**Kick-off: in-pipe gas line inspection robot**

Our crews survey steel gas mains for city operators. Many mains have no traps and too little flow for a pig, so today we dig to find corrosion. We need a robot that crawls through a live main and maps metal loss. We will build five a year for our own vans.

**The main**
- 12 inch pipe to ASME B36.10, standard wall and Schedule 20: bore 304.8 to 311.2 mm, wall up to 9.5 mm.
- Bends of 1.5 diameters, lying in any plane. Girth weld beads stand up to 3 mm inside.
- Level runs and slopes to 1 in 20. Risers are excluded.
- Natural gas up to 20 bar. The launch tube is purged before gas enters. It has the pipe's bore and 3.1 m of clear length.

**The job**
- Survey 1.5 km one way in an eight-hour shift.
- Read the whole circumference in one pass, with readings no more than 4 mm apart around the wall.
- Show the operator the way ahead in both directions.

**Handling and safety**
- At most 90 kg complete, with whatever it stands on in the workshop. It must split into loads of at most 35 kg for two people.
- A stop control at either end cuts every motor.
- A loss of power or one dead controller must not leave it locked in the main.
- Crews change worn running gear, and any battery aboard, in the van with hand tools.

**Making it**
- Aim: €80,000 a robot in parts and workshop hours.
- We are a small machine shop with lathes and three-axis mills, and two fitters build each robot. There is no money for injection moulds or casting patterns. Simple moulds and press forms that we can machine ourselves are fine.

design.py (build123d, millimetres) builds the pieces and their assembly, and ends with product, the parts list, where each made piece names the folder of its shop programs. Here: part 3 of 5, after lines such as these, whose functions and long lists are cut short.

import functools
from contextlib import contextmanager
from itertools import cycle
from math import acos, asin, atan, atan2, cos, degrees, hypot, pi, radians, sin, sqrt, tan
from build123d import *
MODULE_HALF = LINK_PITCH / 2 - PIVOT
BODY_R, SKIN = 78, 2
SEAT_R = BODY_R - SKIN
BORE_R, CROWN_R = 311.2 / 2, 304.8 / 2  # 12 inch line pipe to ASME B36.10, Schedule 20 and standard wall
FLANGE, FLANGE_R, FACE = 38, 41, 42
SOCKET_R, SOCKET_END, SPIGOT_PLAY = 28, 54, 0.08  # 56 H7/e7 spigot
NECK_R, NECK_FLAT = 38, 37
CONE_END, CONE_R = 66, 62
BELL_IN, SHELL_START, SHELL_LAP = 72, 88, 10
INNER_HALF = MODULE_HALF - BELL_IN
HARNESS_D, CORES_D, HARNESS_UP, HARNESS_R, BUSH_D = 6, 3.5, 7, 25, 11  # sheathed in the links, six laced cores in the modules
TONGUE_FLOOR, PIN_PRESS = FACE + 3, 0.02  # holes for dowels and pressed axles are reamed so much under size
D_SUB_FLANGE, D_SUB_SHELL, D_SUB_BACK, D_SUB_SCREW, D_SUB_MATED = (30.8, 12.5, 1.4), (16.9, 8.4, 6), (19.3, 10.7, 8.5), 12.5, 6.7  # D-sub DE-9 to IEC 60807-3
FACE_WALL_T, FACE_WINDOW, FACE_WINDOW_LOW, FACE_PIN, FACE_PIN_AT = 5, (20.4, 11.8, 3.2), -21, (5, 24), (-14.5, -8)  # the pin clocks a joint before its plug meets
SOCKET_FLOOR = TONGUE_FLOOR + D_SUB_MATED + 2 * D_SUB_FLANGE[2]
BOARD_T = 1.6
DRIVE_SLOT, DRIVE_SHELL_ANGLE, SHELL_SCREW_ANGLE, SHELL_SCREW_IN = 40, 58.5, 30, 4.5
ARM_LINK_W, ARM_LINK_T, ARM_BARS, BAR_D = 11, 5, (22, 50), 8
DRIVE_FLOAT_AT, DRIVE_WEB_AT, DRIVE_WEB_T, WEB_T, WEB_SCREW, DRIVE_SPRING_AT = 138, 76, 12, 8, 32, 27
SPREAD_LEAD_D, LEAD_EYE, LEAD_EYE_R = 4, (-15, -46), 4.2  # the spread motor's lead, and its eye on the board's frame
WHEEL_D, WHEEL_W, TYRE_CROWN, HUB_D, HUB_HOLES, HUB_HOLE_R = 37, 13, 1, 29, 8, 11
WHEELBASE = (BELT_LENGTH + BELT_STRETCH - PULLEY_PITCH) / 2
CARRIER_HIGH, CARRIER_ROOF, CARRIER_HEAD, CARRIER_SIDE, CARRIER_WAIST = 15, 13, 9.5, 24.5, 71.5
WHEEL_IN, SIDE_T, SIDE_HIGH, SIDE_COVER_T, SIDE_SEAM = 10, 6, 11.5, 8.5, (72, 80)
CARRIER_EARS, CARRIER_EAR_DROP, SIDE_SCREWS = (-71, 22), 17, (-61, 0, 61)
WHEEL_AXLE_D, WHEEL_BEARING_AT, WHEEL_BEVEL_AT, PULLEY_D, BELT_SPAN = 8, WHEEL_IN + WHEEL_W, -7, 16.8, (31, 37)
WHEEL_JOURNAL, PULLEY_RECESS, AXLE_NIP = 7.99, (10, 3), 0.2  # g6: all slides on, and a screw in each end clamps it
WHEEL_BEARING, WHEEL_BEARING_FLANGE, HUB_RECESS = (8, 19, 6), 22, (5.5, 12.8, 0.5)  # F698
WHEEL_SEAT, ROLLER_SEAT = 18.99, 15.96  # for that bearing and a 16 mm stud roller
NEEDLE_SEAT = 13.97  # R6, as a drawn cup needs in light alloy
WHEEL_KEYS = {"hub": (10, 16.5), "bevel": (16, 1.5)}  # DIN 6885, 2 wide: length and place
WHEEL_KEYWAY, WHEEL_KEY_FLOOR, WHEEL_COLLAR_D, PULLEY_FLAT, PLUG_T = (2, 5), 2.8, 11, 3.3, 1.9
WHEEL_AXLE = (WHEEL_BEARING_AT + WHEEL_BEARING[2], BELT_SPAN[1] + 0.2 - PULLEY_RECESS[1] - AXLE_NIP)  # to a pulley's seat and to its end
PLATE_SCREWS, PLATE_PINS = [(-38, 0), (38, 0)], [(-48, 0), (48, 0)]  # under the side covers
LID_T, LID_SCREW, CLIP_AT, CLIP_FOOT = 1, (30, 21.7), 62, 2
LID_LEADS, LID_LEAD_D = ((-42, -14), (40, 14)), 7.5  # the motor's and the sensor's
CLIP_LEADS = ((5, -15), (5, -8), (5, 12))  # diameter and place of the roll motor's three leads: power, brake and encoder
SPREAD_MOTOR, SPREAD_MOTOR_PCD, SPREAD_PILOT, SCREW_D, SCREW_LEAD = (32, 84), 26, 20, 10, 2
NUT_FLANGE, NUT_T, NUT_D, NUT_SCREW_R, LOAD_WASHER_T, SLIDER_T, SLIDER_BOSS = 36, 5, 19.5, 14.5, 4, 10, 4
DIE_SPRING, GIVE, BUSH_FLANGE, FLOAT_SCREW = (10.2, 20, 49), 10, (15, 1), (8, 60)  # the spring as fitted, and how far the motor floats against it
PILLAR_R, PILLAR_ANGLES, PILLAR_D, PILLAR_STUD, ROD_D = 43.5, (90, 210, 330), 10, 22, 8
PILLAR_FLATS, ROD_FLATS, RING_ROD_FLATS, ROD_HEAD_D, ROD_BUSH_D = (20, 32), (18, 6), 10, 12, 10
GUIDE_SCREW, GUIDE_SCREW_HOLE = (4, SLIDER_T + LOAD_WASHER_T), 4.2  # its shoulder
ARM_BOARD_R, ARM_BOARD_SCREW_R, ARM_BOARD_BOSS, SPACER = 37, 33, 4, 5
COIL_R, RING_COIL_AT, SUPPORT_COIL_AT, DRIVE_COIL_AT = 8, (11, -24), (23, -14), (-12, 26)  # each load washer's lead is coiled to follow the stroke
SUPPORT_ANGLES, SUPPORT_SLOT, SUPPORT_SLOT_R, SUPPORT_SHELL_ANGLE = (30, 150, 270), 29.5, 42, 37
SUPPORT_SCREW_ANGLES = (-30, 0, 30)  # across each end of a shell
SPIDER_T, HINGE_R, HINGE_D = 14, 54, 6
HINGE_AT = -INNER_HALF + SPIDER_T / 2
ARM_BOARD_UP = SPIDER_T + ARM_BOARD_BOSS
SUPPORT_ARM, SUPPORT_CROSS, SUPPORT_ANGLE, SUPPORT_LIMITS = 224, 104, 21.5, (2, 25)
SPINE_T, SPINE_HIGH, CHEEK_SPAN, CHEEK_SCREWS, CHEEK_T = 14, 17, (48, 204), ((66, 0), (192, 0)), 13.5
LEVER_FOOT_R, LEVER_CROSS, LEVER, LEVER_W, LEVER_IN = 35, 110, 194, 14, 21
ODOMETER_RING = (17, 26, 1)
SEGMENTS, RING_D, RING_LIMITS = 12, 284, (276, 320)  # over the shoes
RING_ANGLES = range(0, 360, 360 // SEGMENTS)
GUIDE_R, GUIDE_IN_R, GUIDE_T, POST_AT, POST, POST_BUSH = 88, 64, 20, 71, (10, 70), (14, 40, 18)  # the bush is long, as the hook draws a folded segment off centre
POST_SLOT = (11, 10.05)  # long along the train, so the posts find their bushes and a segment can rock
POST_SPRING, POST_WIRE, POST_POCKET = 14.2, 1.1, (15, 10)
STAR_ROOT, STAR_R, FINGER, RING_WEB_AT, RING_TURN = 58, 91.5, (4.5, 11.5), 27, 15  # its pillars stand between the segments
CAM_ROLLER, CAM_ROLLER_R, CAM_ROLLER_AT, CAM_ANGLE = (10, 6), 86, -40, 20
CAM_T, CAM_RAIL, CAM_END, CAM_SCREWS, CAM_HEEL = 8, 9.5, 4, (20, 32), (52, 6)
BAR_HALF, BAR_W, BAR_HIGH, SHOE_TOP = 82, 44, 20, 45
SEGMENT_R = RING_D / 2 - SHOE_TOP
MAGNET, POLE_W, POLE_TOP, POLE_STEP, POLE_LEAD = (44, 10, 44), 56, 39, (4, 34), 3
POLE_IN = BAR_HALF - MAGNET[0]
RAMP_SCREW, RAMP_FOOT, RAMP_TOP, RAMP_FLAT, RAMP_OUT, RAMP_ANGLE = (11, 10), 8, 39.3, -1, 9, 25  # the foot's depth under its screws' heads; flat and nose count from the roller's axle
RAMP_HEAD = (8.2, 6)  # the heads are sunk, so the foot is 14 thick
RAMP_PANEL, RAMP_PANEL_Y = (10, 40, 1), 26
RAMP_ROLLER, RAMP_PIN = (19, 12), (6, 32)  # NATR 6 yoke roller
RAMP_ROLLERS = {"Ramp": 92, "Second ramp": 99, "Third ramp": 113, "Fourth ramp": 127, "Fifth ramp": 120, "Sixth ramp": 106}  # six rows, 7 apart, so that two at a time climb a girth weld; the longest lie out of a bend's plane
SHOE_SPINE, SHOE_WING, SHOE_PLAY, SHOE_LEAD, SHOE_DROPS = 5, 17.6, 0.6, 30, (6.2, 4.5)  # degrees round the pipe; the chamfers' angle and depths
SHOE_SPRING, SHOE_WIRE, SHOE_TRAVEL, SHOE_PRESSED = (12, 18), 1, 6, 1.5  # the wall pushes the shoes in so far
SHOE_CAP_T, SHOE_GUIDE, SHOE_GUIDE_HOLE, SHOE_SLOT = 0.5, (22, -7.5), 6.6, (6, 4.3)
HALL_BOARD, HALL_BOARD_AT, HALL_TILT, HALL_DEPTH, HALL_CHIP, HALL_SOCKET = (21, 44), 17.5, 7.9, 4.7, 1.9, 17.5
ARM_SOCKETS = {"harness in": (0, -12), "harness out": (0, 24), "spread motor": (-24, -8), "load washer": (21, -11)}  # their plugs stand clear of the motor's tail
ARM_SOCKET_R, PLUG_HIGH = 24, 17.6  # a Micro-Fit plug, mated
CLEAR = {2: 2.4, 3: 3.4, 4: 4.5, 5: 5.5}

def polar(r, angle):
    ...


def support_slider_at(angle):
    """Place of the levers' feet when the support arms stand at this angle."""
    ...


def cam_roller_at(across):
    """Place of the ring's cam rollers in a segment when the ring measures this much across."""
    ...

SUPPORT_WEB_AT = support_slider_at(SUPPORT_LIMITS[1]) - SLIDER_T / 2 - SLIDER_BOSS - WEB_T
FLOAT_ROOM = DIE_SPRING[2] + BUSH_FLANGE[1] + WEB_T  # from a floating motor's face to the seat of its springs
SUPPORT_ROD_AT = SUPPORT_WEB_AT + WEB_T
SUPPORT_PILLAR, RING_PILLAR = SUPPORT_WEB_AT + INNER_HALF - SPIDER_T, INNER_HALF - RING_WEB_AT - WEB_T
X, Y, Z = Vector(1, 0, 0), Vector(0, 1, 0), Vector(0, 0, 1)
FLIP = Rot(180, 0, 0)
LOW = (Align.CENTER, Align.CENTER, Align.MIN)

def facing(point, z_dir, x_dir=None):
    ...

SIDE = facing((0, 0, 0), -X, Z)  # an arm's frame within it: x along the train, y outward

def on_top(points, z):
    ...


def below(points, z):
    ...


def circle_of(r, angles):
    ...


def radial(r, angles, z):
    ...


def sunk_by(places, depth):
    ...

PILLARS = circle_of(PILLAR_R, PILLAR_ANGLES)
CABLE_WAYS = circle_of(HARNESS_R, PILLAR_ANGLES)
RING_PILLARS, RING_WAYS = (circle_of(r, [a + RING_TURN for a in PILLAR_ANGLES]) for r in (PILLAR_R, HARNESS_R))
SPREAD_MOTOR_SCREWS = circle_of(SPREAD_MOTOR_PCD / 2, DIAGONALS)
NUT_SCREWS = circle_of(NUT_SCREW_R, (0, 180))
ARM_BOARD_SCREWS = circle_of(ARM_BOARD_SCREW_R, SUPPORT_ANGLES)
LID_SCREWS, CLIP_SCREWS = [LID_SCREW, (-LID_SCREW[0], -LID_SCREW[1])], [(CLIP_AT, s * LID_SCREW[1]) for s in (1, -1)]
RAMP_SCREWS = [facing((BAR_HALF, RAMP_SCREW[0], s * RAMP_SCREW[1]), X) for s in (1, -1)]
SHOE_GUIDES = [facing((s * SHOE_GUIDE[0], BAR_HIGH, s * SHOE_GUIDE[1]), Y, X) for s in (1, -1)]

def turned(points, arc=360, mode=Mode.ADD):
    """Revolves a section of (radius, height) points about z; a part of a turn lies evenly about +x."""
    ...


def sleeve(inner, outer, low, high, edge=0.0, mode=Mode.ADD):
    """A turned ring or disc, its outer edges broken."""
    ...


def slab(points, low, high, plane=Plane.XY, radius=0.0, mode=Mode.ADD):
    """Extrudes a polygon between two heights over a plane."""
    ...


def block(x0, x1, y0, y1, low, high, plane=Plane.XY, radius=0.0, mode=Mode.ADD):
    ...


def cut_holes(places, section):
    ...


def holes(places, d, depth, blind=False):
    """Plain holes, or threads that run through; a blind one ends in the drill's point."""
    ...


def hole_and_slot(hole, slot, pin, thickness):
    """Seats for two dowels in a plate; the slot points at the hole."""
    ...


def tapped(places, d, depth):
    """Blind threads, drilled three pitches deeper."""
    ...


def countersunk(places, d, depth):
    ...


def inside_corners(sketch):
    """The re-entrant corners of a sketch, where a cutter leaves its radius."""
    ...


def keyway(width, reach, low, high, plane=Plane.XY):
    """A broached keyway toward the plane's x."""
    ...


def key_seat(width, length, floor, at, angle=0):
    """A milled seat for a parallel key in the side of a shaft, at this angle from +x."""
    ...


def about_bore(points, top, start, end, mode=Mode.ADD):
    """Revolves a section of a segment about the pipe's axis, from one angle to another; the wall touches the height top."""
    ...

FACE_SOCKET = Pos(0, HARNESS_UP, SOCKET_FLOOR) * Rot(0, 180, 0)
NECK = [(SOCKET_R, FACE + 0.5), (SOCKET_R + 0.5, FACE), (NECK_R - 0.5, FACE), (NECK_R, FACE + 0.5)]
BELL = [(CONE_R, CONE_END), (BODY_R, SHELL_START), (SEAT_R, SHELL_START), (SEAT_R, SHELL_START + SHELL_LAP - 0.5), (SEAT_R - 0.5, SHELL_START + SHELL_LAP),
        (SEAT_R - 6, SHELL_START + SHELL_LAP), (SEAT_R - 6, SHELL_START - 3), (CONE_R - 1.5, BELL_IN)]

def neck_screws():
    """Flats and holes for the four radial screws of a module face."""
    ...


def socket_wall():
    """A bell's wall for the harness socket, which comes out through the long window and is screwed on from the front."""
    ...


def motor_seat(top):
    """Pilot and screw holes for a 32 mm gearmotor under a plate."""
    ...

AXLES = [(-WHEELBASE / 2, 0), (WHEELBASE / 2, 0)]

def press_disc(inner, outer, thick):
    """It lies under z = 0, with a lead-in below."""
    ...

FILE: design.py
def make_head_plug():
    """Closes the bore through which the pinion and its bearings go in, and is driven out from behind"""
    with BuildPart() as plug:
        press_disc(0, NEEDLE_SEAT / 2 + 0.02, PLUG_T)
    return plug.part


def make_carrier_lid():
    """The leads go in sideways, with their plugs and grommets on."""
    with BuildPart() as lid:
        block(-CARRIER_WAIST, CARRIER_WAIST, 0.3 - CARRIER_SIDE, CARRIER_SIDE - 0.3, 0, LID_T, radius=2)
        holes(on_top(LID_SCREWS + CLIP_SCREWS, LID_T), CLEAR[3], LID_T)
        holes(on_top(LID_LEADS, LID_T), LID_LEAD_D, LID_T)
        for x, y in LID_LEADS:
            block(x - 2.5, x + 2.5, y, 2 * y, 0, LID_T, mode=Mode.SUBTRACT)
    return lid.part


def make_lead_clip():
    """Holds the three loops of lead under the upper carrier, ahead of its rear wheels."""
    half = LID_SCREW[1] + 2.8
    with BuildPart() as clip:
        block(CLIP_AT - 4, CLIP_AT + 4, -half, half, 0, CLIP_FOOT, radius=1)
        with BuildSketch(Plane.YZ.offset(CLIP_AT - 4)):
            for d, at in CLIP_LEADS:
                with Locations((at, CLIP_FOOT + d / 2)):
                    Circle(d / 2 + 1.3)
            for d, at in CLIP_LEADS:
                with Locations((at, CLIP_FOOT + d / 2)):
                    Circle(d / 2, mode=Mode.SUBTRACT)
                    Rectangle(0.7 * d, d, align=(Align.CENTER, Align.MIN), mode=Mode.SUBTRACT)
        extrude(amount=8)
        holes(on_top(CLIP_SCREWS, CLIP_FOOT), CLEAR[3], CLIP_FOOT)
    return clip.part


def make_side_plate():
    with BuildPart() as plate:
        with BuildSketch() as outline:
            SlotCenterToCenter(WHEELBASE, 2 * SIDE_HIGH)
            for x in CARRIER_EARS:
                SlotCenterPoint((x, -CARRIER_EAR_DROP / 2), (x, -CARRIER_EAR_DROP), ARM_LINK_W)
            fillet(inside_corners(outline.sketch_local), 3.5)
        extrude(amount=SIDE_T)
        holes(on_top(AXLES, SIDE_T), WHEEL_SEAT, SIDE_T)
        holes(on_top([(x, 0) for x in SIDE_SCREWS] + PLATE_SCREWS, SIDE_T), CLEAR[3], SIDE_T)
        hole_and_slot(*PLATE_PINS, 3, SIDE_T)
        holes(on_top([(x, -CARRIER_EAR_DROP) for x in CARRIER_EARS], SIDE_T), 4, SIDE_T)
    return plate.part


def make_side_cover():
    """Its sides slope in, to clear the wall."""
    screws = [(x, 0) for x in SIDE_SCREWS]
    with BuildPart() as cover:
        with BuildSketch():
            SlotCenterToCenter(WHEELBASE, 2 * SIDE_HIGH - 0.4)
        extrude(amount=SIDE_COVER_T, taper=4)
        chamfer(cover.edges().group_by(Axis.Z)[-1], 1.2)
        with BuildSketch():
            SlotCenterToCenter(WHEELBASE, PULLEY_D + 2.8)
            with Locations(*screws):
                Circle(4.5, mode=Mode.SUBTRACT)
        extrude(amount=SIDE_COVER_T - 1.5, mode=Mode.SUBTRACT)
        for s in (1, -1):  # seams of the end caps
            seam = [(s * SIDE_SEAM[0], SIDE_HIGH), (s * SIDE_SEAM[1], 0), (s * SIDE_SEAM[0], -SIDE_HIGH)]
            slab(seam + [(x + s, y) for x, y in seam[::-1]], SIDE_COVER_T - 0.3, SIDE_COVER_T, mode=Mode.SUBTRACT)
        countersunk(on_top(screws, SIDE_COVER_T), 3, SIDE_COVER_T)
    return cover.part


def axle_keys(driven):
    """Length and place of the keys of both hubs and, in front, of the bevel wheel."""
    length, at = WHEEL_KEYS["hub"]
    return [(length, at), (length, -at), *[WHEEL_KEYS["bevel"]] * driven]


def make_wheel_axle(driven):
    """The front one leaves room for the bevel wheel"""
    out, end = WHEEL_AXLE
    with BuildPart() as axle:
        sleeve(0, WHEEL_JOURNAL / 2, -end, end, 0.4)
        sleeve(0, WHEEL_COLLAR_D / 2, -WHEEL_IN, WHEEL_BEVEL_AT if driven else WHEEL_IN)
        for s in (1, -1):
            block(PULLEY_FLAT, 5, -5, 5, *sorted((s * (out - AXLE_NIP), s * end)), mode=Mode.SUBTRACT)
        tapped([Pos(0, 0, end), Pos(0, 0, -end) * FLIP], 4, 9)
        for length, at in axle_keys(driven):
            key_seat(WHEEL_KEYWAY[0], length, WHEEL_KEY_FLOOR, at)
    return axle.part


HUB_HOLE_PLACES = circle_of(HUB_HOLE_R, [(k + 0.5) * 360 / HUB_HOLES for k in range(HUB_HOLES)])


def make_drive_hub():
    """Its boss clamps the bearing's inner ring, and its recess clears the flange."""
    boss, recess, deep = HUB_RECESS
    with BuildPart() as hub:
        turned([(4.3, 0), (HUB_D / 2, 0), (HUB_D / 2, WHEEL_W), (4, WHEEL_W), (4, 0.3)])
        sleeve(boss, recess, WHEEL_W - deep, WHEEL_W, mode=Mode.SUBTRACT)
        keyway(*WHEEL_KEYWAY, 0, WHEEL_W)
        holes(on_top(HUB_HOLE_PLACES, WHEEL_W), 3.1, WHEEL_W)
    return hub.part


def make_idler_hub():
    recess, deep = ODOMETER_RING[1] / 2 + 0.1, ODOMETER_RING[2]  # for the odometer's ring
    with BuildPart() as hub:
        turned([(recess, 0), (HUB_D / 2, 0), (HUB_D / 2, WHEEL_W), (6, WHEEL_W), (6, WHEEL_W - 1.5), (ROLLER_SEAT / 2, WHEEL_W - 1.5), (ROLLER_SEAT / 2, deep + 0.4), (ROLLER_SEAT / 2 + 0.4, deep), (recess, deep)])
        holes(on_top(HUB_HOLE_PLACES, WHEEL_W), 3.1, WHEEL_W)
    return hub.part


def make_tyre():
    shoulder = WHEEL_D / 2 - TYRE_CROWN
    with BuildPart() as tyre:
        with BuildSketch(Plane.XZ):
            with BuildLine():
                Polyline((shoulder, 0), (HUB_D / 2, 0), (HUB_D / 2, WHEEL_W), (shoulder, WHEEL_W))
                ThreePointArc((shoulder, WHEEL_W), (WHEEL_D / 2, WHEEL_W / 2), (shoulder, 0))
            make_face()
        revolve(axis=Axis.Z)
    return tyre.part


# ---------------------------------------------------------------- support module
def make_support_bell():
    """Front and rear alike."""
    with BuildPart() as bell:
        turned([(SOCKET_R, BELL_IN), *NECK, (NECK_R, CONE_END), *BELL])
        for angle in SUPPORT_ANGLES:
            block(SUPPORT_SLOT_R, 100, -SUPPORT_SLOT, SUPPORT_SLOT, FACE, 100, Plane.XY.rotated((0, 0, angle)), 6.5, Mode.SUBTRACT)
        neck_screws()
        socket_wall()
        holes(below(PILLARS, CONE_END), CLEAR[5], BELL_IN - CONE_END)
        holes(radial(SEAT_R, [a + b for a in PILLAR_ANGLES for b in SUPPORT_SCREW_ANGLES], SHELL_START + SHELL_SCREW_IN), 3, 7)
    return bell.part


SUPPORT_SHELL_HALF = MODULE_HALF - SHELL_START
SUPPORT_SHELL_SCREWS = [p for s in (1, -1) for p in radial(BODY_R, SUPPORT_SCREW_ANGLES, s * (SUPPORT_SHELL_HALF - SHELL_SCREW_IN))]


def make_support_shell():
    """The three shells carry the roll torque from bell to bell in shear: at 70 N m, 300 N each, and 420 N on an outer screw."""
    with BuildPart() as shell:
        turned([(SEAT_R, -SUPPORT_SHELL_HALF), (BODY_R, -SUPPORT_SHELL_HALF), (BODY_R, SUPPORT_SHELL_HALF), (SEAT_R, SUPPORT_SHELL_HALF)], 2 * SUPPORT_SHELL_ANGLE)
        countersunk(SUPPORT_SHELL_SCREWS, 3, 3)
    return shell.part


def make_spider():
    """Carries the three arms' hinges"""
    with BuildPart() as spider:
        with BuildSketch() as outline:
            Circle(HINGE_R - 4)
            with PolarLocations(HINGE_R - 5, 3, SUPPORT_ANGLES[0]):
                Rectangle(23, 32)
            with PolarLocations(HINGE_R, 3, SUPPORT_ANGLES[0]):
                Rectangle(24, SPINE_T + 0.4, mode=Mode.SUBTRACT)
            fillet(inside_corners(outline.sketch_local), 3.2)
            Circle(SOCKET_R - 1, mode=Mode.SUBTRACT)
        extrude(amount=SPIDER_T)
        holes(on_top(PILLARS, SPIDER_T), CLEAR[5], SPIDER_T)
        holes([Rot(0, 0, a) * facing((HINGE_R, 16, SPIDER_T / 2), Y) for a in SUPPORT_ANGLES], HINGE_D - PIN_PRESS, 32)
        with Locations(*on_top(ARM_BOARD_SCREWS, SPIDER_T)):
            Cylinder(3.2, ARM_BOARD_BOSS, align=LOW)
        tapped(on_top(ARM_BOARD_SCREWS, SPIDER_T + ARM_BOARD_BOSS), 3, 6)
    return spider.part


def three_ears(r):
    with BuildSketch() as outline:
        for centre in PILLARS:
            SlotCenterPoint((centre[0] / 2, centre[1] / 2), centre, 2 * r)
    return outline.sketch


def make_spreader_web(pillar_hole=CLEAR[5]):
    """Seats the motor in the ring, and the springs in the support modules; with wider holes it is the plate that floats on them"""
    with BuildPart() as web:
        with BuildSketch() as outline:
            add(three_ears(DIE_SPRING[1] / 2))
            Circle(HARNESS_R + 8)
            fillet(inside_corners(outline.sketch_local), 6.5)
        extrude(amount=WEB_T)
        motor_seat(WEB_T)
        holes(on_top(PILLARS, WEB_T), pillar_hole, WEB_T)
        holes(on_top(CABLE_WAYS, WEB_T), BUSH_D, WEB_T)
    return web.part


def make_support_slider():
    side = LEVER_IN - 0.2
    with BuildPart() as slider:
        with BuildSketch() as outline:
            add(three_ears(8))
            Circle(HARNESS_R + 8)
            with PolarLocations(LEVER_FOOT_R - 10, 3, SUPPORT_ANGLES[0]):
                Rectangle(31, 2 * side)
            fillet(inside_corners(outline.sketch_local), 3.2)
        extrude(amount=SLIDER_T)
        with Locations(*below(PILLARS, 0)):  # stops
            Cylinder(7, SLIDER_BOSS, align=LOW)
        holes([Pos(0, 0, SLIDER_T)], SPREAD_PILOT, SLIDER_T)
        holes(on_top(NUT_SCREWS, SLIDER_T), GUIDE_SCREW_HOLE, SLIDER_T)
        holes(on_top(PILLARS, SLIDER_T), ROD_BUSH_D, SLIDER_T + SLIDER_BOSS)
        holes(on_top(CABLE_WAYS, SLIDER_T), BUSH_D, SLIDER_T)
        tapped([Rot(0, 0, a) * facing((LEVER_FOOT_R, s * side, SLIDER_T / 2), Y * s) for a in SUPPORT_ANGLES for s in (1, -1)], 4, 7.5)
    return slider.part


def make_pillar(length, neck=0):
    """A floating motor slides on the neck"""
    top = [(PILLAR_D / 2, length - neck), (ROD_D / 2, length - neck), (ROD_D / 2, length)] if neck else [(PILLAR_D / 2, length)]
    with BuildPart() as pillar:
        turned([(0, 0), (PILLAR_D / 2 - 0.4, 0), (PILLAR_D / 2, 0.4), *top, (2.5, length), (2.5, length + PILLAR_STUD - 0.6), (1.9, length + PILLAR_STUD), (0, length + PILLAR_STUD)])
        tapped([FLIP], 5, 12)
        for side in (1, -1):  # spanner flats
            block(side * 4, side * 6, -6, 6, *PILLAR_FLATS, mode=Mode.SUBTRACT)
    return pillar.part


def make_guide_rod(length, head=0):
    """The head is the slider's stop"""
    flat, back = (ROD_HEAD_D / 2 - 1, 0) if head else (ROD_D / 2 - 0.5, RING_ROD_FLATS)
    with BuildPart() as rod:
        sleeve(0, ROD_D / 2, 0, length, 0.3)
        if head:
            sleeve(0, ROD_HEAD_D / 2, length - head, length, 0.3)
        for side in (1, -1):  # spanner flats
            block(side * flat, side * ROD_D, -ROD_D, ROD_D, *[length - back - at for at in ROD_FLATS], mode=Mode.SUBTRACT)
        tapped([FLIP], 5, 15.5)
        tapped([Pos(0, 0, length)], 5, 11.5)
    return rod.part


def arm_side():
    start, end = CHEEK_SPAN
    half = [(start, 8), (start + 22, SPINE_HIGH), (end - 10, SPINE_HIGH), (end, 13)]
    return half + [(x, -y) for x, y in half[::-1]]


ODOMETER = (SUPPORT_ARM - HUB_HOLE_PLACES[0][0], -HUB_HOLE_PLACES[0][1])


def make_support_arm():
    with BuildPart() as arm:
        with BuildSketch() as outline:
            SlotCenterPoint((SUPPORT_CROSS / 2, 0), (0, 0), 16)
            SlotCenterPoint((SUPPORT_ARM - 20, 0), (SUPPORT_ARM, 0), 26)
            Polygon(*arm_side(), align=None)
            for x, length in ((84, 22), (150, 68)):  # lightening
                with Locations((x, 0)):
                    RectangleRounded(length, 24, 6.5, mode=Mode.SUBTRACT)
            fillet([v for v in outline.vertices() if min(abs(v.X - x) for x in CHEEK_SPAN) < 0.01], 8)
        extrude(amount=SPINE_T / 2, both=True)
        for places, d in (([(0, 0)], HINGE_D + 0.03), ([(SUPPORT_CROSS, 0)], PILLAR_D), ([(SUPPORT_ARM, 0)], 5), (CHEEK_SCREWS, 3), ([ODOMETER], 4.1)):
            holes(on_top(places, SPINE_T / 2), d, SPINE_T)
        with BuildSketch(Plane.XY.offset(-SPINE_T / 2)):  # the odometer's lead
            SlotCenterPoint(((ODOMETER[0] + 178) / 2, (ODOMETER[1] - 7) / 2), ODOMETER, 3.4)
        extrude(amount=3, mode=Mode.SUBTRACT)
    return arm.part


def make_arm_cheek():
    posts = [*CHEEK_SCREWS, (SUPPORT_CROSS, 0)]
    with BuildPart() as cheek:
        slab(arm_side(), 0, CHEEK_T, radius=3)
        chamfer(cheek.edges().group_by(Axis.Z)[-1], 2.5)
        with BuildSketch():
            Polygon(*arm_side(), align=None)
            offset(amount=-2.2)
            with Locations(*posts):
                Circle(6.8, mode=Mode.SUBTRACT)
        extrude(amount=CHEEK_T - 2.2, mode=Mode.SUBTRACT)
        holes(on_top(CHEEK_SCREWS, CHEEK_T), CLEAR[3], CHEEK_T)
        holes(on_top(CHEEK_SCREWS, CHEEK_T), 6, 3.2)
        holes([Pos(SUPPORT_CROSS, 0, CHEEK_T)], PILLAR_D + 0.5, CHEEK_T)
        block(CHEEK_SPAN[1] - 28.4, CHEEK_SPAN[1] - 27.6, -SPINE_HIGH, SPINE_HIGH, CHEEK_T - 0.4, CHEEK_T, mode=Mode.SUBTRACT)  # seam of the end cap
        block(CHEEK_SPAN[0] - 1, CHEEK_SPAN[0] + 6, -6, 6, 0, 3.5, mode=Mode.SUBTRACT)  # way for the odometer's lead
    return cheek.part


def make_lever():
    with BuildPart() as lever:
        with BuildSketch():
            SlotCenterPoint((LEVER / 2, 0), (0, 0), LEVER_W)
            for start, end in ((16, LEVER_CROSS - 16), (LEVER_CROSS + 16, LEVER - 16)):
                SlotCenterPoint(((start + end) / 2, 0), (start, 0), 6.5, mode=Mode.SUBTRACT)
        extrude(amount=ARM_LINK_T)
        holes(on_top([(0, 0), (LEVER_CROSS, 0), (LEVER, 0)], ARM_LINK_T), 5, ARM_LINK_T)
    return lever.part


def make_arm_board():
    with BuildPart() as board:
        with BuildSketch():
            Circle(ARM_BOARD_R)
            with Locations(*ARM_BOARD_SCREWS):
                Circle(1.6, mode=Mode.SUBTRACT)
        extrude(amount=BOARD_T)
    return board.part


# ---------------------------------------------------------------- sensor ring
def make_ring_bell():
    """Front and rear alike, so it has the pillars' holes twice."""
    middle, wall = MODULE_HALF - POST_AT, GUIDE_IN_R + 4
    front, back = middle - GUIDE_T / 2, middle + GUIDE_T / 2
    with BuildPart() as bell:
        turned([(SOCKET_R, BELL_IN), *NECK, (NECK_R, CONE_END), (CONE_R, CONE_END), (wall, BELL_IN + 6), (wall, front - 6), (wall + 6, front), (GUIDE_R - 1, front), (GUIDE_R, front + 1),
                (GUIDE_R, back - 1), (GUIDE_R - 1, back), (GUIDE_IN_R + 1, back), (GUIDE_IN_R, back - 1), (GUIDE_IN_R, BELL_IN + 7), (GUIDE_IN_R - 5, BELL_IN)])
        neck_screws()
        socket_wall()
        holes(below([(s * x, y) for x, y in RING_PILLARS for s in (1, -1)], CONE_END), CLEAR[5], BELL_IN - CONE_END)
        tapped(on_top(ARM_BOARD_SCREWS, BELL_IN), 3, 8)
        holes(radial(GUIDE_R, RING_ANGLES, middle), POST_BUSH[0], GUIDE_R - GUIDE_IN_R + 1)
    return bell.part


CAM_ROLLERS = [Rot(0, 0, a) * facing((CAM_ROLLER_R, FINGER[0], SLIDER_T / 2), -Y) for a in RING_ANGLES]
STAR_WINDOWS = circle_of(38, [a + RING_TURN for a in SUPPORT_ANGLES])


def make_post_bush():
    """The flats of its flange, which stands on z = 0, set its slot along the train"""
    outer, length, flange = POST_BUSH
    with BuildPart() as bush:
        turned([(0, BUSH_FLANGE[1]), (flange / 2, BUSH_FLANGE[1]), (flange / 2, 0), (outer / 2 + 0.02, 0), (outer / 2 + 0.02, BUSH_FLANGE[1] - length + 0.4),
                (outer / 2 - 0.38, BUSH_FLANGE[1] - length), (0, BUSH_FLANGE[1] - length)])
        for side in (1, -1):
            block(-flange, flange, side * (flange / 2 - 1), side * flange, 0, BUSH_FLANGE[1], mode=Mode.SUBTRACT)
        with BuildSketch(Plane.XY.offset(BUSH_FLANGE[1])):
            SlotOverall(*POST_SLOT)
        extrude(amount=-length, mode=Mode.SUBTRACT)
    return bush.part


def make_slider_star():
    """Twelve fingers, each with a roller that draws one segment in by its cam"""
    with BuildPart() as star:
        with BuildSketch() as outline:
            Circle(STAR_ROOT)
            with PolarLocations(0, SEGMENTS):
                Polygon((STAR_ROOT - 6, FINGER[0]), (STAR_R, FINGER[0]), (STAR_R, FINGER[1] - 2), (STAR_R - 2, FINGER[1]), (STAR_ROOT - 6, FINGER[1]), align=None)
            fillet(inside_corners(outline.sketch_local), 4.5)
        extrude(amount=SLIDER_T)
        holes([Pos(0, 0, SLIDER_T)], SPREAD_PILOT, SLIDER_T)
        holes(on_top(NUT_SCREWS, SLIDER_T), GUIDE_SCREW_HOLE, SLIDER_T)
        holes(on_top(RING_PILLARS, SLIDER_T), ROD_BUSH_D, SLIDER_T)
        holes(on_top(RING_WAYS, SLIDER_T), BUSH_D, SLIDER_T)
        holes(on_top(STAR_WINDOWS, SLIDER_T), 26, SLIDER_T)  # they lighten it, and pass the motor's plug
        holes(CAM_ROLLERS, 5, FINGER[1] - FINGER[0])
    return star.part


def make_cam_plate():
    """A hook by which the roller draws its segment off the wall; backed off, it leaves the segment free; the window's ends are the ring's stops"""
    shut, spread = (cam_roller_at(across) for across in RING_LIMITS)
    r = CAM_ROLLER[0] / 2 + 0.01
    tip, rail = shut[0] - r - CAM_END, r / cos(radians(CAM_ANGLE)) + CAM_RAIL
    with BuildPart() as cam:
        with BuildSketch() as window:
            Polygon(shut, spread, (spread[0], 0), (shut[0], 0), align=None)
            offset(amount=r)
        with BuildSketch() as outline:
            Polygon((tip, 0), (tip, shut[1] - rail + 3), (spread[0], spread[1] - rail), (CAM_SCREWS[0] + CAM_END, spread[1] - rail), (CAM_HEEL[0], -CAM_HEEL[1]), (CAM_HEEL[0], 0), align=None)
            fillet([v for v in outline.vertices() if v.Y < -1], 4)
            add(window.sketch, mode=Mode.SUBTRACT)
        extrude(outline.sketch, CAM_T / 2, both=True)
        tapped([facing((x, 0, 0), Y) for x in CAM_SCREWS], 4, 11.5)
    return cam.part


def make_backing_bar():
    """Carries the flux from magnet to magnet, at 1.7 T."""
    top, posts = facing((0, BAR_HIGH, 0), Y), [facing((s * POST_AT, 0, 0), -Y) for s in (1, -1)]
    with BuildPart() as bar:
        block(-BAR_HALF, BAR_HALF, 0, BAR_HIGH, -BAR_W / 2, BAR_W / 2)
        holes(posts, POST[0] - PIN_PRESS, BAR_HIGH)
        holes(posts, *POST_POCKET)
        tapped(SHOE_GUIDES, 3, 5.5)
        countersunk([Pos(x, 0, 0) * top for x in CAM_SCREWS], 4, BAR_HIGH)
        tapped([Rot(0, a, 0) * p for a in (0, 180) for p in RAMP_SCREWS], 4, 9.5)
    return bar.part


def make_magnet():
    """North outward at one end of a bar, south at the other"""
    with BuildPart() as magnet:
        block(POLE_IN, BAR_HALF, BAR_HIGH, BAR_HIGH + MAGNET[1], -MAGNET[2] / 2, MAGNET[2] / 2, radius=0.5)
    return magnet.part


def crowned(low, top, foot, shoulder):
    """A segment's section across the pipe, its top curved to the bore."""
    edge = top - CROWN_R + sqrt(CROWN_R**2 - shoulder**2)
    with BuildSketch(Plane.YZ) as section:
        with BuildLine():
            Polyline((edge, shoulder), (low, foot), (low, -foot), (edge, -shoulder))
            ThreePointArc((edge, -shoulder), (top, 0), (edge, shoulder))
        make_face()
        fillet(section.vertices().group_by(Axis.X)[-1], 2)
    return section.sketch


def make_pole():
    with BuildPart() as pole:
        extrude(Pos(POLE_IN, 0, 0) * crowned(BAR_HIGH + MAGNET[1], POLE_TOP, POLE_W / 2 - 2, POLE_W / 2), MAGNET[0], dir=X)
        block(BAR_HALF - POLE_STEP[0], BAR_HALF, POLE_STEP[1], POLE_TOP + 1, -POLE_W, POLE_W, mode=Mode.SUBTRACT)
        about_bore([(POLE_IN, POLE_TOP - POLE_LEAD), (POLE_IN + POLE_LEAD + 1, POLE_TOP + 1), (POLE_IN, POLE_TOP + 1)], POLE_TOP, -15, 15, Mode.SUBTRACT)  # lead-in
    return pole.part


RAMP_ROLLER_Y = SHOE_TOP - SHOE_PRESSED - RAMP_ROLLER[0] / 2


def make_ramp(roller_at):
    """Its roller runs on the wall, and holds the pole 4.5 off it."""
    lip, foot, window = BAR_HALF - POLE_STEP[0] + 0.2, BAR_HALF + RAMP_FOOT + RAMP_HEAD[1], RAMP_ROLLER[0] / 2 + 0.8
    flat, out = roller_at + RAMP_FLAT, roller_at + RAMP_OUT
    nose, pin = RAMP_TOP - (RAMP_OUT - RAMP_FLAT) * tan(radians(RAMP_ANGLE)), RAMP_PIN[0] + 0.1
    high, wide, deep = RAMP_PANEL
    with BuildPart() as ramp:
        extrude(Pos(lip, 0, 0) * crowned(0, RAMP_TOP, BAR_W / 2, POLE_W / 2 + 2), out - lip, dir=X)
        with BuildSketch() as side:
            over = (flat - 1 / tan(radians(RAMP_ANGLE)), RAMP_TOP + 1)
            Polygon((BAR_HALF, 0), (foot, 0), (foot, 15.5), (out, 17), (out, nose), over, (lip, RAMP_TOP + 1), (lip, POLE_STEP[1]), (BAR_HALF, POLE_STEP[1]), align=None)
            fillet(side.vertices().group_by(Axis.X)[-1], 4)
        extrude(amount=POLE_W, both=True, mode=Mode.INTERSECT)
        block(RAMP_PANEL_Y - high / 2, RAMP_PANEL_Y + high / 2, -wide / 2, wide / 2, out - deep, out, Plane.YZ, 2, Mode.SUBTRACT)
        with BuildSketch(Plane.XY):  # the roller's window
            with Locations((roller_at, RAMP_ROLLER_Y)):
                Circle(window)
                Rectangle(2 * window, window, align=(Align.CENTER, Align.MIN))
        extrude(amount=RAMP_ROLLER[1] / 2 + 0.2, both=True, mode=Mode.SUBTRACT)
        holes([Pos(roller_at, RAMP_ROLLER_Y, RAMP_PIN[1] / 2)], pin, RAMP_PIN[1])
        block(roller_at - pin / 2 - 0.2, roller_at + pin / 2 + 0.2, RAMP_ROLLER_Y - pin / 2 - 0.2, RAMP_TOP + 1, RAMP_PIN[1] / 2, POLE_W, mode=Mode.SUBTRACT)  # the pin's way in
        holes(sunk_by(RAMP_SCREWS, -RAMP_FOOT), CLEAR[4], RAMP_FOOT)
        holes(sunk_by(RAMP_SCREWS, -RAMP_FOOT - RAMP_HEAD[1]), *RAMP_HEAD)
    return ramp.part


HALL_PLACES = [Rot(0, a, 0) * Pos(0, SHOE_TOP - CROWN_R) * Rot(HALL_TILT, 0, 0) * facing((HALL_BOARD_AT, CROWN_R - HALL_DEPTH - BOARD_T, 0), Y, X) for a in (0, 180)]


def shoe_face(side=0, under=0.0):
    """The line along which a shoe meets the wall, on its spine or on the wing to one side; or a line so far under it."""
    lead, end = radians(SHOE_LEAD), POLE_IN - SHOE_PLAY
    ends = ((-end, SHOE_DROPS[0]), (end, SHOE_DROPS[0])) if not side else sorted(((side * SHOE_PLAY, SHOE_DROPS[1]), (side * end, SHOE_DROPS[0])))
    tips = [(x, SHOE_TOP - drop - under / cos(lead)) for x, drop in ends]
    knees = [(x + way * (drop / tan(lead) + under * tan(lead / 2)), SHOE_TOP - under) for (x, drop), way in zip(ends, (1, -1))]
    return [tips[0], *knees, tips[1]]


SHOE_SPINE_HALF = CROWN_R * sin(radians(SHOE_SPINE))
SHOE_SPANS = {0: (-SHOE_SPINE, SHOE_SPINE), 1: (SHOE_SPINE, SHOE_WING), -1: (-SHOE_WING, -SHOE_SPINE)}

def make_shoe():
    """Its wings reach past those of its neighbours, one ahead and one behind, so no strip of wall goes unread.
    It rocks on its spring between the poles, which take a weld's push; two screws in long holes only keep it from falling out."""
    low, end, top = BAR_HIGH + SHOE_TRAVEL, POLE_IN - SHOE_PLAY, facing((0, SHOE_TOP, 0), Y)
    x, y = HALL_BOARD[0] / 2, HALL_BOARD[1] / 2
    with BuildPart() as shoe:
        for side, span in SHOE_SPANS.items():
            face = shoe_face(side, SHOE_CAP_T)
            about_bore([*face, (face[-1][0], low), (face[0][0], low)], SHOE_TOP, *span)
        block(-end, end, 0, low, -BAR_W * 2, BAR_W * 2, mode=Mode.SUBTRACT)
        for place in HALL_PLACES:  # the boards are bedded in epoxy here
            block(-x - 0.3, x + 0.3, -y - 0.3, y + 0.3, -SHOE_TOP, BOARD_T, Plane(place), 2, Mode.SUBTRACT)
            block(2 - x, x - 2, 0.6 - y, y - 0.6, BOARD_T, BOARD_T + HALL_CHIP, Plane(place), 1, Mode.SUBTRACT)
        seat, pin = SHOE_TOP - BAR_HIGH - SHOE_SPRING[1], SHOE_SPRING[0] / 2 - SHOE_WIRE - 0.8
        cut_holes([top], [(pin, -seat), (pin + 3.2, -seat), (pin + 3.2, -14), (10.2, -14), (10.2, -SHOE_TOP), (pin, -SHOE_TOP)])  # spring seat and the lead's way
        for place in SHOE_GUIDES:
            for over, start in ((0, 0), (2.3, GUIDE_SCREW[1])):
                with BuildSketch(Plane(place).offset(start)):
                    SlotOverall(SHOE_SLOT[0] + over, SHOE_SLOT[1] + over)
                extrude(amount=SHOE_TOP, mode=Mode.SUBTRACT)
    return shoe.part


def make_shoe_cap():
    """A wear face over crown and lead-ins, of a steel that carries no flux"""
    with BuildPart() as cap:
        for side, span in SHOE_SPANS.items():
            about_bore(shoe_face(side) + shoe_face(side, SHOE_CAP_T)[::-1], SHOE_TOP, *span)
        for side in (1, -1):  # reliefs beside the wings' inner lead-ins
            knee = side * (SHOE_PLAY + SHOE_DROPS[1] / tan(radians(SHOE_LEAD)) + 1)
            block(0, knee, BAR_HIGH, SHOE_TOP + 1, *sorted(side * (SHOE_SPINE_HALF + off) for off in (-0.7, 1.3)), mode=Mode.SUBTRACT)
        holes(sunk_by(SHOE_GUIDES, -SHOE_TOP), SHOE_GUIDE_HOLE, SHOE_TOP)
    return cap.part


def make_hall_board():
    with BuildPart() as board:
        with BuildSketch():
            RectangleRounded(*HALL_BOARD, 2)
        extrude(amount=BOARD_T)
    return board.part


POST_SPRING_SEAT = GUIDE_R + BUSH_FLANGE[1]
POST_SPRING_LENGTH = SEGMENT_R + POST_POCKET[1] - POST_SPRING_SEAT


# ---------------------------------------------------------------- putting it together
places, bodies = {}, {"ring": []}
joins, joints, loops, couples, followers, stops, springs, drives, cables, order = ([] for _ in range(10))
open_groups = [order]


def point(frame, *at):
    return [round(v, 4) for v in (frame * Pos(*at)).position]


def heading(frame, way):
    return [round(v, 6) for v in (frame * Pos(way)).position - frame.position]


def put(piece, place, body, way=Z, travel=60, join=None, path=None, together=False, **how):
    """Places a copy on a body and adds its step to the order; way and path count in the piece's own axes."""
    places.setdefault(piece, []).append(place)
    name, steps = f"{piece}-{len(places[piece])}", open_groups[-1]
    bodies.setdefault(body, []).append(name)
    if join:
        joins.append([name, *join])
    move = how or ({"path": [heading(place, Vector(leg)) for leg in path]} if path else {"from": heading(place, way), "travel": travel})
    twin = steps and steps[-1].get("put", [""])[0].rpartition("-")[0] == piece and steps[-1] == {"put": steps[-1]["put"], **move}
    if together or twin:
        steps[-1]["put"].append(name)
    else:
        steps.append({"put": [name], **(move if steps else {})})
    return name


def screws(piece, frame, pattern, body, travel=60):
    return [put(piece, frame * place, body, travel=travel) for place in pattern]


@contextmanager
def group(name, frame, way=Z, travel=120, path=None):
    """What is put inside is built aside, and then brought in as one."""
    open_groups.append([])
    yield
    steps = open_groups.pop()
    move = {"path": [heading(frame, Vector(leg)) for leg in path]} if path else {"from": heading(frame, way), "travel": travel}
    open_groups[-1] += [{"group": name, "steps": steps}, {"put": ["@" + name], **(move if open_groups[-1] else {})}]


def hinge(name, on, frame, **more):
    joints.append({"name": name, "type": "hinge", "on": on, "moves": more.pop("moves", name), "at": point(frame, 0, 0, 0), "axis": heading(frame, Z), **more})


def slide(name, on, frame, limits, ends=(), moves=None, **more):
    """A slide along the frame's z, with the two copies that meet at each end."""
    limits = [round(v, 2) for v in limits]
    joints.append({"name": name, "type": "slide", "on": on, "moves": moves or name, "at": point(frame, 0, 0, 0), "axis": heading(frame, Z), "range": limits, **more})
    stops.extend({"joint": name, "at": at, "between": list(pair)} for at, pair in zip(limits, ends))


def spring(piece, seat, length, body, other, way=Z):
    """A coil spring that stands on a seat of one body and presses on another."""
    springs.append({"copy": put(piece, seat, body, way, 90), "from": [body, point(seat, 0, 0, 0)], "to": [other, point(seat, 0, 0, length)]})


def loop(first, second, frame):
    loops.append({"between": [first, second], "at": point(frame, 0, 0, 0), "axis": heading(frame, Z)})


def bearing(kind, place, seat, housing, shaft, way=-Z):
    outer = put(f"{kind} outer", place, housing, way, 20, join=seat and (seat, "press"))
    return outer, put(f"{kind} inner", place, shaft, together=True)


def bushes(piece, frame, pattern, host, body, join="snap"):
    return [put(piece, frame * Pos(x, y), body, travel=30, join=(host, join)) for x, y in pattern]


def run(body, frame, *points):
    """A stretch of cable that is fast to a body; three more numbers after a point give its direction."""
    return [(body, Vector(point(frame, *at[:3])), Vector(heading(frame, Vector(at[3:]))) if at[3:] else None) for at in points]


def cable(d, way, finish="black rubber"):
    through = []
    for k, (body, at, toward) in enumerate(way):
        legs = [(b[1] - a[1]).normalized() for a, b in zip(way[max(k - 1, 0):k + 1], way[max(k - 1, 0) + 1:k + 2])]
        through.append([body, list(at), [round(v, 4) for v in (toward or sum(legs, Vector())).normalized()]])
    cables.append({"d": d, "finish": finish, "through": through})


def backward(way):
    return [(body, at, toward and -toward) for body, at, toward in way[::-1]]


def d_sub(piece, place, body):
    put(piece, place, body)
    screws("Button screw M3x6", place, on_top(circle_of(D_SUB_SCREW, (0, 180)), D_SUB_FLANGE[2]), body)


def face_sockets(name, frame, way, *through):
    """Both sockets of a support module or the ring. Their cores leave sideways, with a turn to spare, for the board and for the way through the module."""
    near, far = (frame * Rot(0, a, 0) * Pos(0, 0, -MODULE_HALF) for a in (0, 180))
    board_at, low = ARM_BOARD_UP - INNER_HALF, SOCKET_FLOOR + FACE_WALL_T + CORES_D / 2 + 0.2
    side, (x, y) = D_SUB_BACK[0] / 2, ARM_SOCKETS["harness in"]
    start = (side, HARNESS_UP, low, 1, 0, 0), (side + 11, HARNESS_UP - 11, low, 0, -1, 0)
    for end in (near, far):
        d_sub("Harness socket", end * FACE_SOCKET, name)
    cable(CORES_D, run(name, near, *start, (x + 10, y - 3, low, -1, 0.2, 0)) + run(name, frame, (x, y, board_at - PLUG_HIGH, 0, 0.1, 1), (x, y, board_at, 0, 0, 1)))
    onward = run(name, frame, *[(*ARM_SOCKETS["harness out"], board_at + BOARD_T + up, 0, 0, 1) for up in (0, PLUG_HIGH)], *through)
    spare = [(*polar(22, angle), z) for angle, z in ((300, low + 1), (250, low + 4), (200, low + 8), (way + 45, low + 13))]
    cable(CORES_D, run(name, far, *start, *spare, (*polar(HARNESS_R, way), low + 30, 0, 0, 1)) + backward(onward))


def round_about(r, start, end, z):
    steps = max(1, round(abs(end - start) / 30))
    return [(*polar(r, start + (end - start) * k / steps), z) for k in range(steps + 1)] if start != end else [(*polar(r, start), z)]


def coiled(centre, start, end, first, last):
    """Spare turns of a lead about an axis along z, from one angle and height to another."""
    turns, swept, rise = round_about(COIL_R, start, end, 0), radians(end - start), last - first
    return [(centre[0] + x, centre[1] + y, first + rise * k / (len(turns) - 1), -y * swept, x * swept, rise) for k, (x, y, _) in enumerate(turns)]


def aimed(frame, x, y, toward):
    """A link's place in an arm's frame, from one pin toward another."""
    return frame * Pos(x, y) * Rot(0, 0, degrees(atan2(toward[1] - y, toward[0] - x)))


def spread_motor(name, frame, body, kind):
    """The ball screw drive, screwed to a plate that lies on its face."""
    case = put("Drive spread motor" if kind == "Drive" else "Spread motor", frame, body, -Z, 140)
    screw = put(f"{kind} ball screw", frame, f"{name} screw", together=True)
    screws("Countersunk screw M3x16", frame, on_top(SPREAD_MOTOR_SCREWS, WEB_T), body, 120)
    return case, screw


def spreader(name, body, frame, unit, nut, limits, ends, rated=2500, peak=3000, speed=3):
    unloaded = {"after": {f"{name} give": 0}} if body != name else {}
    slide(f"{name} spread", body, frame, limits, ends, f"{name} slider", **unloaded)
    hinge(f"{name} screw", body, frame)
    couples.append({"follows": f"{name} screw", "drive": f"{name} spread", "ratio": -360 / SCREW_LEAD, "between": [unit[1], nut], "unit": True})
    drives.append({"joint": f"{name} spread", "by": list(unit), "rated": rated, "peak": peak, "speed": speed, "brake": True})


def pushing_nut(piece, slider, body):
    """Nut and load washer behind the face, at z = 0, that they push on."""
    nut = put(piece, slider * Pos(0, 0, -NUT_T - LOAD_WASHER_T), body, travel=130)
    put("Load washer", slider * Pos(0, 0, -LOAD_WASHER_T), body, travel=130)
    return nut


def guide_screws(slider, body):
    """They hold a slider to its nut while the load washer is idle."""
    screws("Guide screw", slider, on_top(NUT_SCREWS, -LOAD_WASHER_T), body, 90)


def build_segment(name, frame, roller, kind):
    """A magnet bar, sprung outward on its own until it runs on the wall, or its cam hangs on the star's roller."""
    ends = [frame * Rot(0, a, 0) for a in (0, 180)]
    for end in ends:
        spring("Post spring", end * facing((POST_AT, POST_SPRING_SEAT - SEGMENT_R, 0), Y), POST_SPRING_LENGTH, "ring", name)
    cam = put("Cam plate", frame, name, path=[(0, 0, CAM_T + 0.5), (0, 100, 0)])
    with group(name, frame, Y):
        bar = put("Backing bar", frame, name)
        for end in ends:
            put("Dowel 10x70", end * facing((POST_AT, BAR_HIGH, 0), -Y), name, travel=80, join=(bar, "press"))
        magnets = [put("Magnet", end, name, Y, join=(bar, "glue")) for end in ends]
        for k, (end, magnet) in enumerate(zip(ends, magnets)):
            put("Pole", end, name, Y, join=(magnet, "glue"))
            axle = end * Pos(RAMP_ROLLERS[kind], RAMP_ROLLER_Y)
            with group(f"{name} ramp {k + 1}", end, X):
                ramp = put(kind, end, name)
                put("Ramp roller", axle * Pos(0, 0, 0.5 - RAMP_ROLLER[1] / 2), f"{name} roller {k + 1}", Y)
                put("Ramp roller inner", axle * Pos(0, 0, -RAMP_ROLLER[1] / 2), name, together=True)
                put("Dowel 6x32", axle * Pos(0, 0, -RAMP_PIN[1] / 2), name, join=(ramp, "glue"))
            screws("Button screw M4x16", end, sunk_by(RAMP_SCREWS, -RAMP_FOOT), name)
            hinge(f"{name} roller {k + 1}", name, axle)
    screws("Countersunk screw M4x30", frame, [facing((x, BAR_HIGH, 0), Y) for x in CAM_SCREWS], name)
    slide(name, "ring", frame * facing((0, 0, 0), Y), [(d - RING_D) / 2 for d in RING_LIMITS])
    followers.append({"joint": name, "between": [cam, roller], "toward": 1})
    return bar, cam


def build_shoe(segment, frame, bar):
    """Returns the ends of the leads at the outer sockets of its two boards."""
    name, seat = f"{segment} shoe", frame * facing((0, BAR_HIGH, 0), Y)
    spring("Shoe spring", seat, SHOE_SPRING[1], segment, name)
    with group(name, frame, Y):
        shoe = put("Shoe", frame, name)
        put("Shoe cap", frame, name, Y, 30, join=(shoe, "glue"))
        for place in HALL_PLACES:
            put("Hall board", frame * place, name, -Z, 30, join=(shoe, "glue"))
    keeper = screws("Guide screw", frame, SHOE_GUIDES, segment)[0]
    slide(name, segment, seat, (-SHOE_TRAVEL, 0), ((shoe, bar), (shoe, keeper)))
    inner, outer = ([run(name, frame * place, (0, y, 0, 0, 0, -1), (0, y, -8)) for place in HALL_PLACES] for y in (HALL_SOCKET, -HALL_SOCKET))
    cable(2, inner[0] + run(name, frame, (6.3, 28.3, 5.3), (0, 28.3, 8.1), (-6.7, 28.3, 4.4)) + backward(inner[1]))
    return outer


def build_ring(frame):
    """At work the star is backed off and every segment runs on the wall. The magnets always draw them outward, so the nut pushes the star, through the load washer, to lift or fold them."""
    over = Rot(0, 180, 0)
    web, face = frame * Pos(0, 0, RING_WEB_AT + WEB_T) * over * Rot(0, 0, RING_TURN), frame * Pos(0, 0, CAM_ROLLER_AT + SLIDER_T / 2) * over
    bushes("Web bush", web, CABLE_WAYS, put("Spreader web", web, "ring"), "ring")
    unit = spread_motor("ring", web, "ring", "Ring")
    nut = pushing_nut("Ball nut", face, "ring slider")
    rollers = {}
    with group("ring slider", face):
        star = put("Slider star", face, "ring slider")
        bushes("Rod bush", face, RING_PILLARS, star, "ring slider", "press")
        bushes("Slider bush", face, RING_WAYS, star, "ring slider")
        for angle, place in zip(RING_ANGLES, CAM_ROLLERS):
            roller = f"cam roller {len(rollers) + 1}"
            put("Cam roller stud", face * place, "ring slider", path=[(0, 0, FINGER[1] - FINGER[0] + 0.5), heading(place.inverse() * Rot(0, 0, angle), X * 30)])
            rollers[(180 - angle) % 360] = put("Cam roller", face * place * Pos(0, 0, 0.5), roller, together=True)
            hinge(roller, "ring slider", face * place)
    guide_screws(face, "ring slider")
    for x, y in PILLARS:
        put("Ring pillar", web * Pos(x, y, -RING_PILLAR), "ring", -Z, 130)
    for x, y in PILLARS:
        put("Ring guide rod", web * Pos(x, y, WEB_T), "ring", travel=100)
    board_at = ARM_BOARD_UP - INNER_HALF
    for k, end in enumerate(frame * turn * Pos(0, 0, -MODULE_HALF) for turn in (Rot(0, 0, 0), over)):
        with group(f"ring bell {k + 1}", end, -Z):
            bell = put("Ring bell", end, "ring")
            for place in radial(GUIDE_R, RING_ANGLES, MODULE_HALF - POST_AT):
                put("Post bush", end * place, "ring", travel=50, join=(bell, "press"))
            if k == 0:
                screws("Long spacer", end, on_top(ARM_BOARD_SCREWS, BELL_IN), "ring", 90)
                put("Arm board", frame * Pos(0, 0, board_at), "ring", travel=90)
                screws("Cap screw M3x25", frame, on_top(ARM_BOARD_SCREWS, board_at + BOARD_T), "ring", 90)
        screws("Cap screw M5x16", end, below([(x if k else -x, y) for x, y in RING_PILLARS], CONE_END), "ring")
        put("Bell cover", end, "ring", -Z)
    frames = {f"segment {k + 1}": frame * Rot(0, 0, angle - 90) * SIDE * Pos(0, SEGMENT_R) for k, angle in enumerate(RING_ANGLES)}
    bars, cams = zip(*[build_segment(name, place, rollers[angle], kind) for (name, place), angle, kind in zip(frames.items(), RING_ANGLES, cycle(RAMP_ROLLERS))])
    leads = [build_shoe(name, place, bar) for (name, place), bar in zip(frames.items(), bars)]
    spreader("ring", "ring", frame * Pos(0, 0, CAM_ROLLER_AT), unit, nut, [cam_roller_at(d)[0] - CAM_ROLLER_AT for d in RING_LIMITS], [(rollers[0], cams[0])] * 2)
    top = board_at + BOARD_T
    for k, ((name, place), angle) in enumerate(zip(frames.items(), RING_ANGLES)):  # three chains of eight boards
        gap = angle - 180 / SEGMENTS
        if angle in SUPPORT_ANGLES:
            inward = [(*polar(86, gap), -10), (*polar(68, gap), -26), (*polar(63, gap), -54), (*polar(59, gap), -76), (*polar(38, gap + 5), -88), (*polar(ARM_SOCKET_R, angle), top, 0, 0, -1)]
            cable(2.5, leads[k][1] + run(name, place, (-13, 14, -30)) + run("ring", frame, *inward))  # its bow follows the segment
        else:
            cable(2, leads[k][1] + run(name, place, (0, 17, -30.5)) + backward(leads[k - 1][0]))
    window, way = ((-x, y) for x, y in (STAR_WINDOWS[2], RING_WAYS[0]))
    cable(4, run("ring", frame, (*polar(17, 255), 85), (*window, 50, 0, 0, -1), (*window, -62, 0, 0, -1), (*ARM_SOCKETS["spread motor"], top, 0, 0, -1)))
    sensed = run("ring slider", face, (*polar(18, 185), -LOAD_WASHER_T / 2), (*polar(HARNESS_R - 1, 205), -9), (*RING_WAYS[1], -2, 0, 0, 1), (*RING_WAYS[1], SLIDER_T + 2))
    spare = coiled(RING_COIL_AT, 330, -180, -66, -85)
    cable(2, sensed + run("ring", frame, *spare, (*ARM_SOCKETS["load washer"], top, 0, 0, -1)))
    face_sockets("ring", frame, PILLAR_ANGLES[0] + RING_TURN, *[(*way, z, 0, 0, 1) for z in (-62, RING_WEB_AT, 70)])


def idler(name, on, place, hand, odometer=False):
    """A wheel on a stud roller; the stud's shoulder is at the place."""
    with group(f"{name} {hand}", place, travel=30):
        hub = put("Idler hub", place * Pos(0, 0, 0.5), name)
        put("Idler tyre", place * Pos(0, 0, 0.5), name, in_place="poured", join=(hub, "overmould"))  # polyurethane of 95 Shore A, moulded on the primed hub
        put("Roller outer", place * Pos(0, 0, 1), name, -Z, 25, join=(hub, "press"))
        put("Roller stud", place, on, together=True)
        if odometer:
            put("Odometer magnet", place * Pos(0, 0, 0.5), name, -Z, 20, join=(hub, "glue"))
    if hand == "left":
        hinge(name, on, place)


def build_support(name, frame):
    """The screw draws the levers' feet toward its motor, and the motor floats on three springs: they are the arms' suspension."""
    web, plate = (frame * Pos(0, 0, SUPPORT_WEB_AT - back) for back in (0, FLOAT_ROOM))
    slider_at, slider, floating = support_slider_at(SUPPORT_ANGLE), f"{name} slider", f"{name} float"
    plate_copy = put("Motor float", plate, floating)
    sliding = bushes("Float bush", plate * Pos(0, 0, WEB_T), PILLARS, plate_copy, floating, "press")
    bushes("Web bush", plate, CABLE_WAYS, plate_copy, floating)
    unit = spread_motor(name, plate, floating, "Support")
    pillars = [put("Support pillar", frame * Pos(x, y, SPIDER_T - INNER_HALF), name, -Z, 130) for x, y in PILLARS]
    sleeves = screws("Stop sleeve", web, on_top(PILLARS, GIVE - DIE_SPRING[2]), name, 90)
    for x, y in PILLARS:
        spring("Die spring", web * Pos(x, y) * FLIP, DIE_SPRING[2], name, floating, -Z)
    with group(f"{name} web", web):
        web_copy = put("Spreader web", web, name)
        bushes("Web bush", web, CABLE_WAYS, web_copy, name)
    face = frame * Pos(0, 0, slider_at - SLIDER_T / 2)
    with group(slider, face):
        far_face = face * Pos(0, 0, SLIDER_T) * FLIP
        nut = pushing_nut("Ball nut", far_face, slider)
        slider_copy = put("Support slider", face, slider, -Z)
        bushes("Rod bush", face, PILLARS, slider_copy, slider, "press")
        bushes("Slider bush", face, CABLE_WAYS, slider_copy, slider)
        guide_screws(far_face, slider)
    rods = screws("Support guide rod", frame, on_top(PILLARS, SUPPORT_ROD_AT), name, 70)
    sides = [frame * Rot(0, 0, a - 90) * SIDE for a in SUPPORT_ANGLES]
    arms = [side * Pos(HINGE_AT, HINGE_R) * Rot(0, 0, SUPPORT_ANGLE) for side in sides]
    spider = frame * Pos(0, 0, -INNER_HALF)
    with group(f"{name} arms", frame, -Z, 260):
        spider_copy = put("Spider", spider, name)
        put("Arm board", spider * Pos(0, 0, ARM_BOARD_UP), name)
        screws("Cap screw M3x6", spider, on_top(ARM_BOARD_SCREWS, ARM_BOARD_UP + BOARD_T), name)
        for k, place in enumerate(arms):
            arm = f"{name} arm {k + 1}"
            with group(arm, place, Y, 80):
                spine = put("Support arm", place, arm)
                put("Lever axle", place * Pos(SUPPORT_CROSS, 0), arm, join=(spine, "press"))
                put("Odometer sensor", place * Pos(*ODOMETER, 3 - SPINE_T / 2), arm, join=(spine, "glue"))
                for hand, turn in (("left", Rot(0, 0, 0)), ("right", FLIP)):
                    cheek = place * turn * Pos(0, 0, SPINE_T / 2)
                    put("Arm cheek", cheek, arm)
                    screws("Cap screw M3x16", cheek, on_top(CHEEK_SCREWS, CHEEK_T - 3.2), arm)
                    idler(f"{arm} wheels", arm, cheek * Pos(SUPPORT_ARM, 0), hand, odometer=hand == "left")
            put("Dowel 6x32", place * Pos(0, 0, -16), name, join=(spider_copy, "press"))
            hinge(arm, name, place)
    back, up = polar(SUPPORT_CROSS, SUPPORT_ANGLE)
    for k, side in enumerate(sides):
        for hand, turn in (("left", Rot(0, 0, 0)), ("right", FLIP)):
            arm, lever = f"{name} arm {k + 1}", f"{name} arm {k + 1} levers"
            place = aimed(side, slider_at, LEVER_FOOT_R, (HINGE_AT + back, HINGE_R + up)) * turn * Pos(0, 0, LEVER_IN)
            with group(f"{lever} {hand}", place, path=[(0, 0, 1.5), heading(place.inverse() * side, Y * 150)]):
                put("Lever", place, lever)
                idler(f"{lever} wheels", lever, place * Pos(LEVER, 0) * FLIP, hand)
            put("Shoulder screw", place * Pos(0, 0, -0.2), slider)
            put("Shoulder screw", place * Pos(LEVER_CROSS, 0, -0.2), arm, travel=40)
        hinge(lever, slider, place)
        loop(lever, arm, place * Pos(LEVER_CROSS, 0))
    ends = [frame * Rot(0, a, 0) * Pos(0, 0, -MODULE_HALF) for a in (0, 180)]
    for end, length in zip(ends, (30, 16)):
        put("Support bell", end, name, -Z)
        screws(f"Cap screw M5x{length}", end, below(PILLARS, CONE_END), name)
        put("Bell cover", end, name, -Z)
    for angle in PILLAR_ANGLES:
        put("Support shell", frame * Rot(0, 0, angle), name, X, 100)
        screws("Countersunk screw M3x8", frame * Rot(0, 0, angle), SUPPORT_SHELL_SCREWS, name)
    limits = [support_slider_at(a) - slider_at for a in SUPPORT_LIMITS[::-1]]
    slide(f"{name} give", name, plate, (0, GIVE), ((sliding[0], pillars[0]), (sliding[0], sleeves[0])), floating)
    spreader(name, floating, frame * Pos(0, 0, slider_at), unit, nut, limits, [(slider_copy, web_copy), (slider_copy, rods[0])])
    top, washer = ARM_BOARD_UP - INNER_HALF + BOARD_T, SLIDER_T + LOAD_WASHER_T / 2
    for k, (place, angle) in enumerate(zip(arms, SUPPORT_ANGLES)):
        along = run(f"{name} arm {k + 1}", place, (*ODOMETER, -5), (184, -6.6, -5.5), (140, -9, -9), (104, -10, -9), (66, -9.5, -9), (56, -4, -8.7), (44, -1, -8.7), (32, -6, -10))
        cable(3, along + run(name, frame, (*polar(40, angle - 12), -92), (*polar(ARM_SOCKET_R, angle), top, 0, 0, -1)))
    motor = run(floating, plate, (*polar(15.5, 80), -SPREAD_MOTOR[1] + 30, *polar(1, 150), 0.2), (*polar(23.5, 130), -SPREAD_MOTOR[1] + 34.5))  # it winds round the floating motor
    to_socket = [(*ARM_SOCKETS["spread motor"], top + up, 0, 0, -1) for up in (PLUG_HIGH, 0)]
    cable(SPREAD_LEAD_D, motor + run(name, frame, (*polar(27.5, 170), -60), (*polar(27, 190), -71), *to_socket))
    sensed = run(slider, face, (*polar(18, 305), washer), (*polar(HARNESS_R, 330), SLIDER_T + 1, 0, 0, -1), (*polar(HARNESS_R, 330), 0))
    through = [(*CABLE_WAYS[2], SUPPORT_WEB_AT - back, 0, 0, -1) for back in (0, FLOAT_ROOM)]
    spare = coiled(SUPPORT_COIL_AT, 240, 780, -34, -80)
    cable(2, sensed + run(name, frame, *through, *spare, (*ARM_SOCKETS["load washer"], top, 0, 0, -1)))
    face_sockets(name, frame, PILLAR_ANGLES[0], *[(*CABLE_WAYS[0], z, 0, 0, 1) for z in (-60, SUPPORT_WEB_AT)])
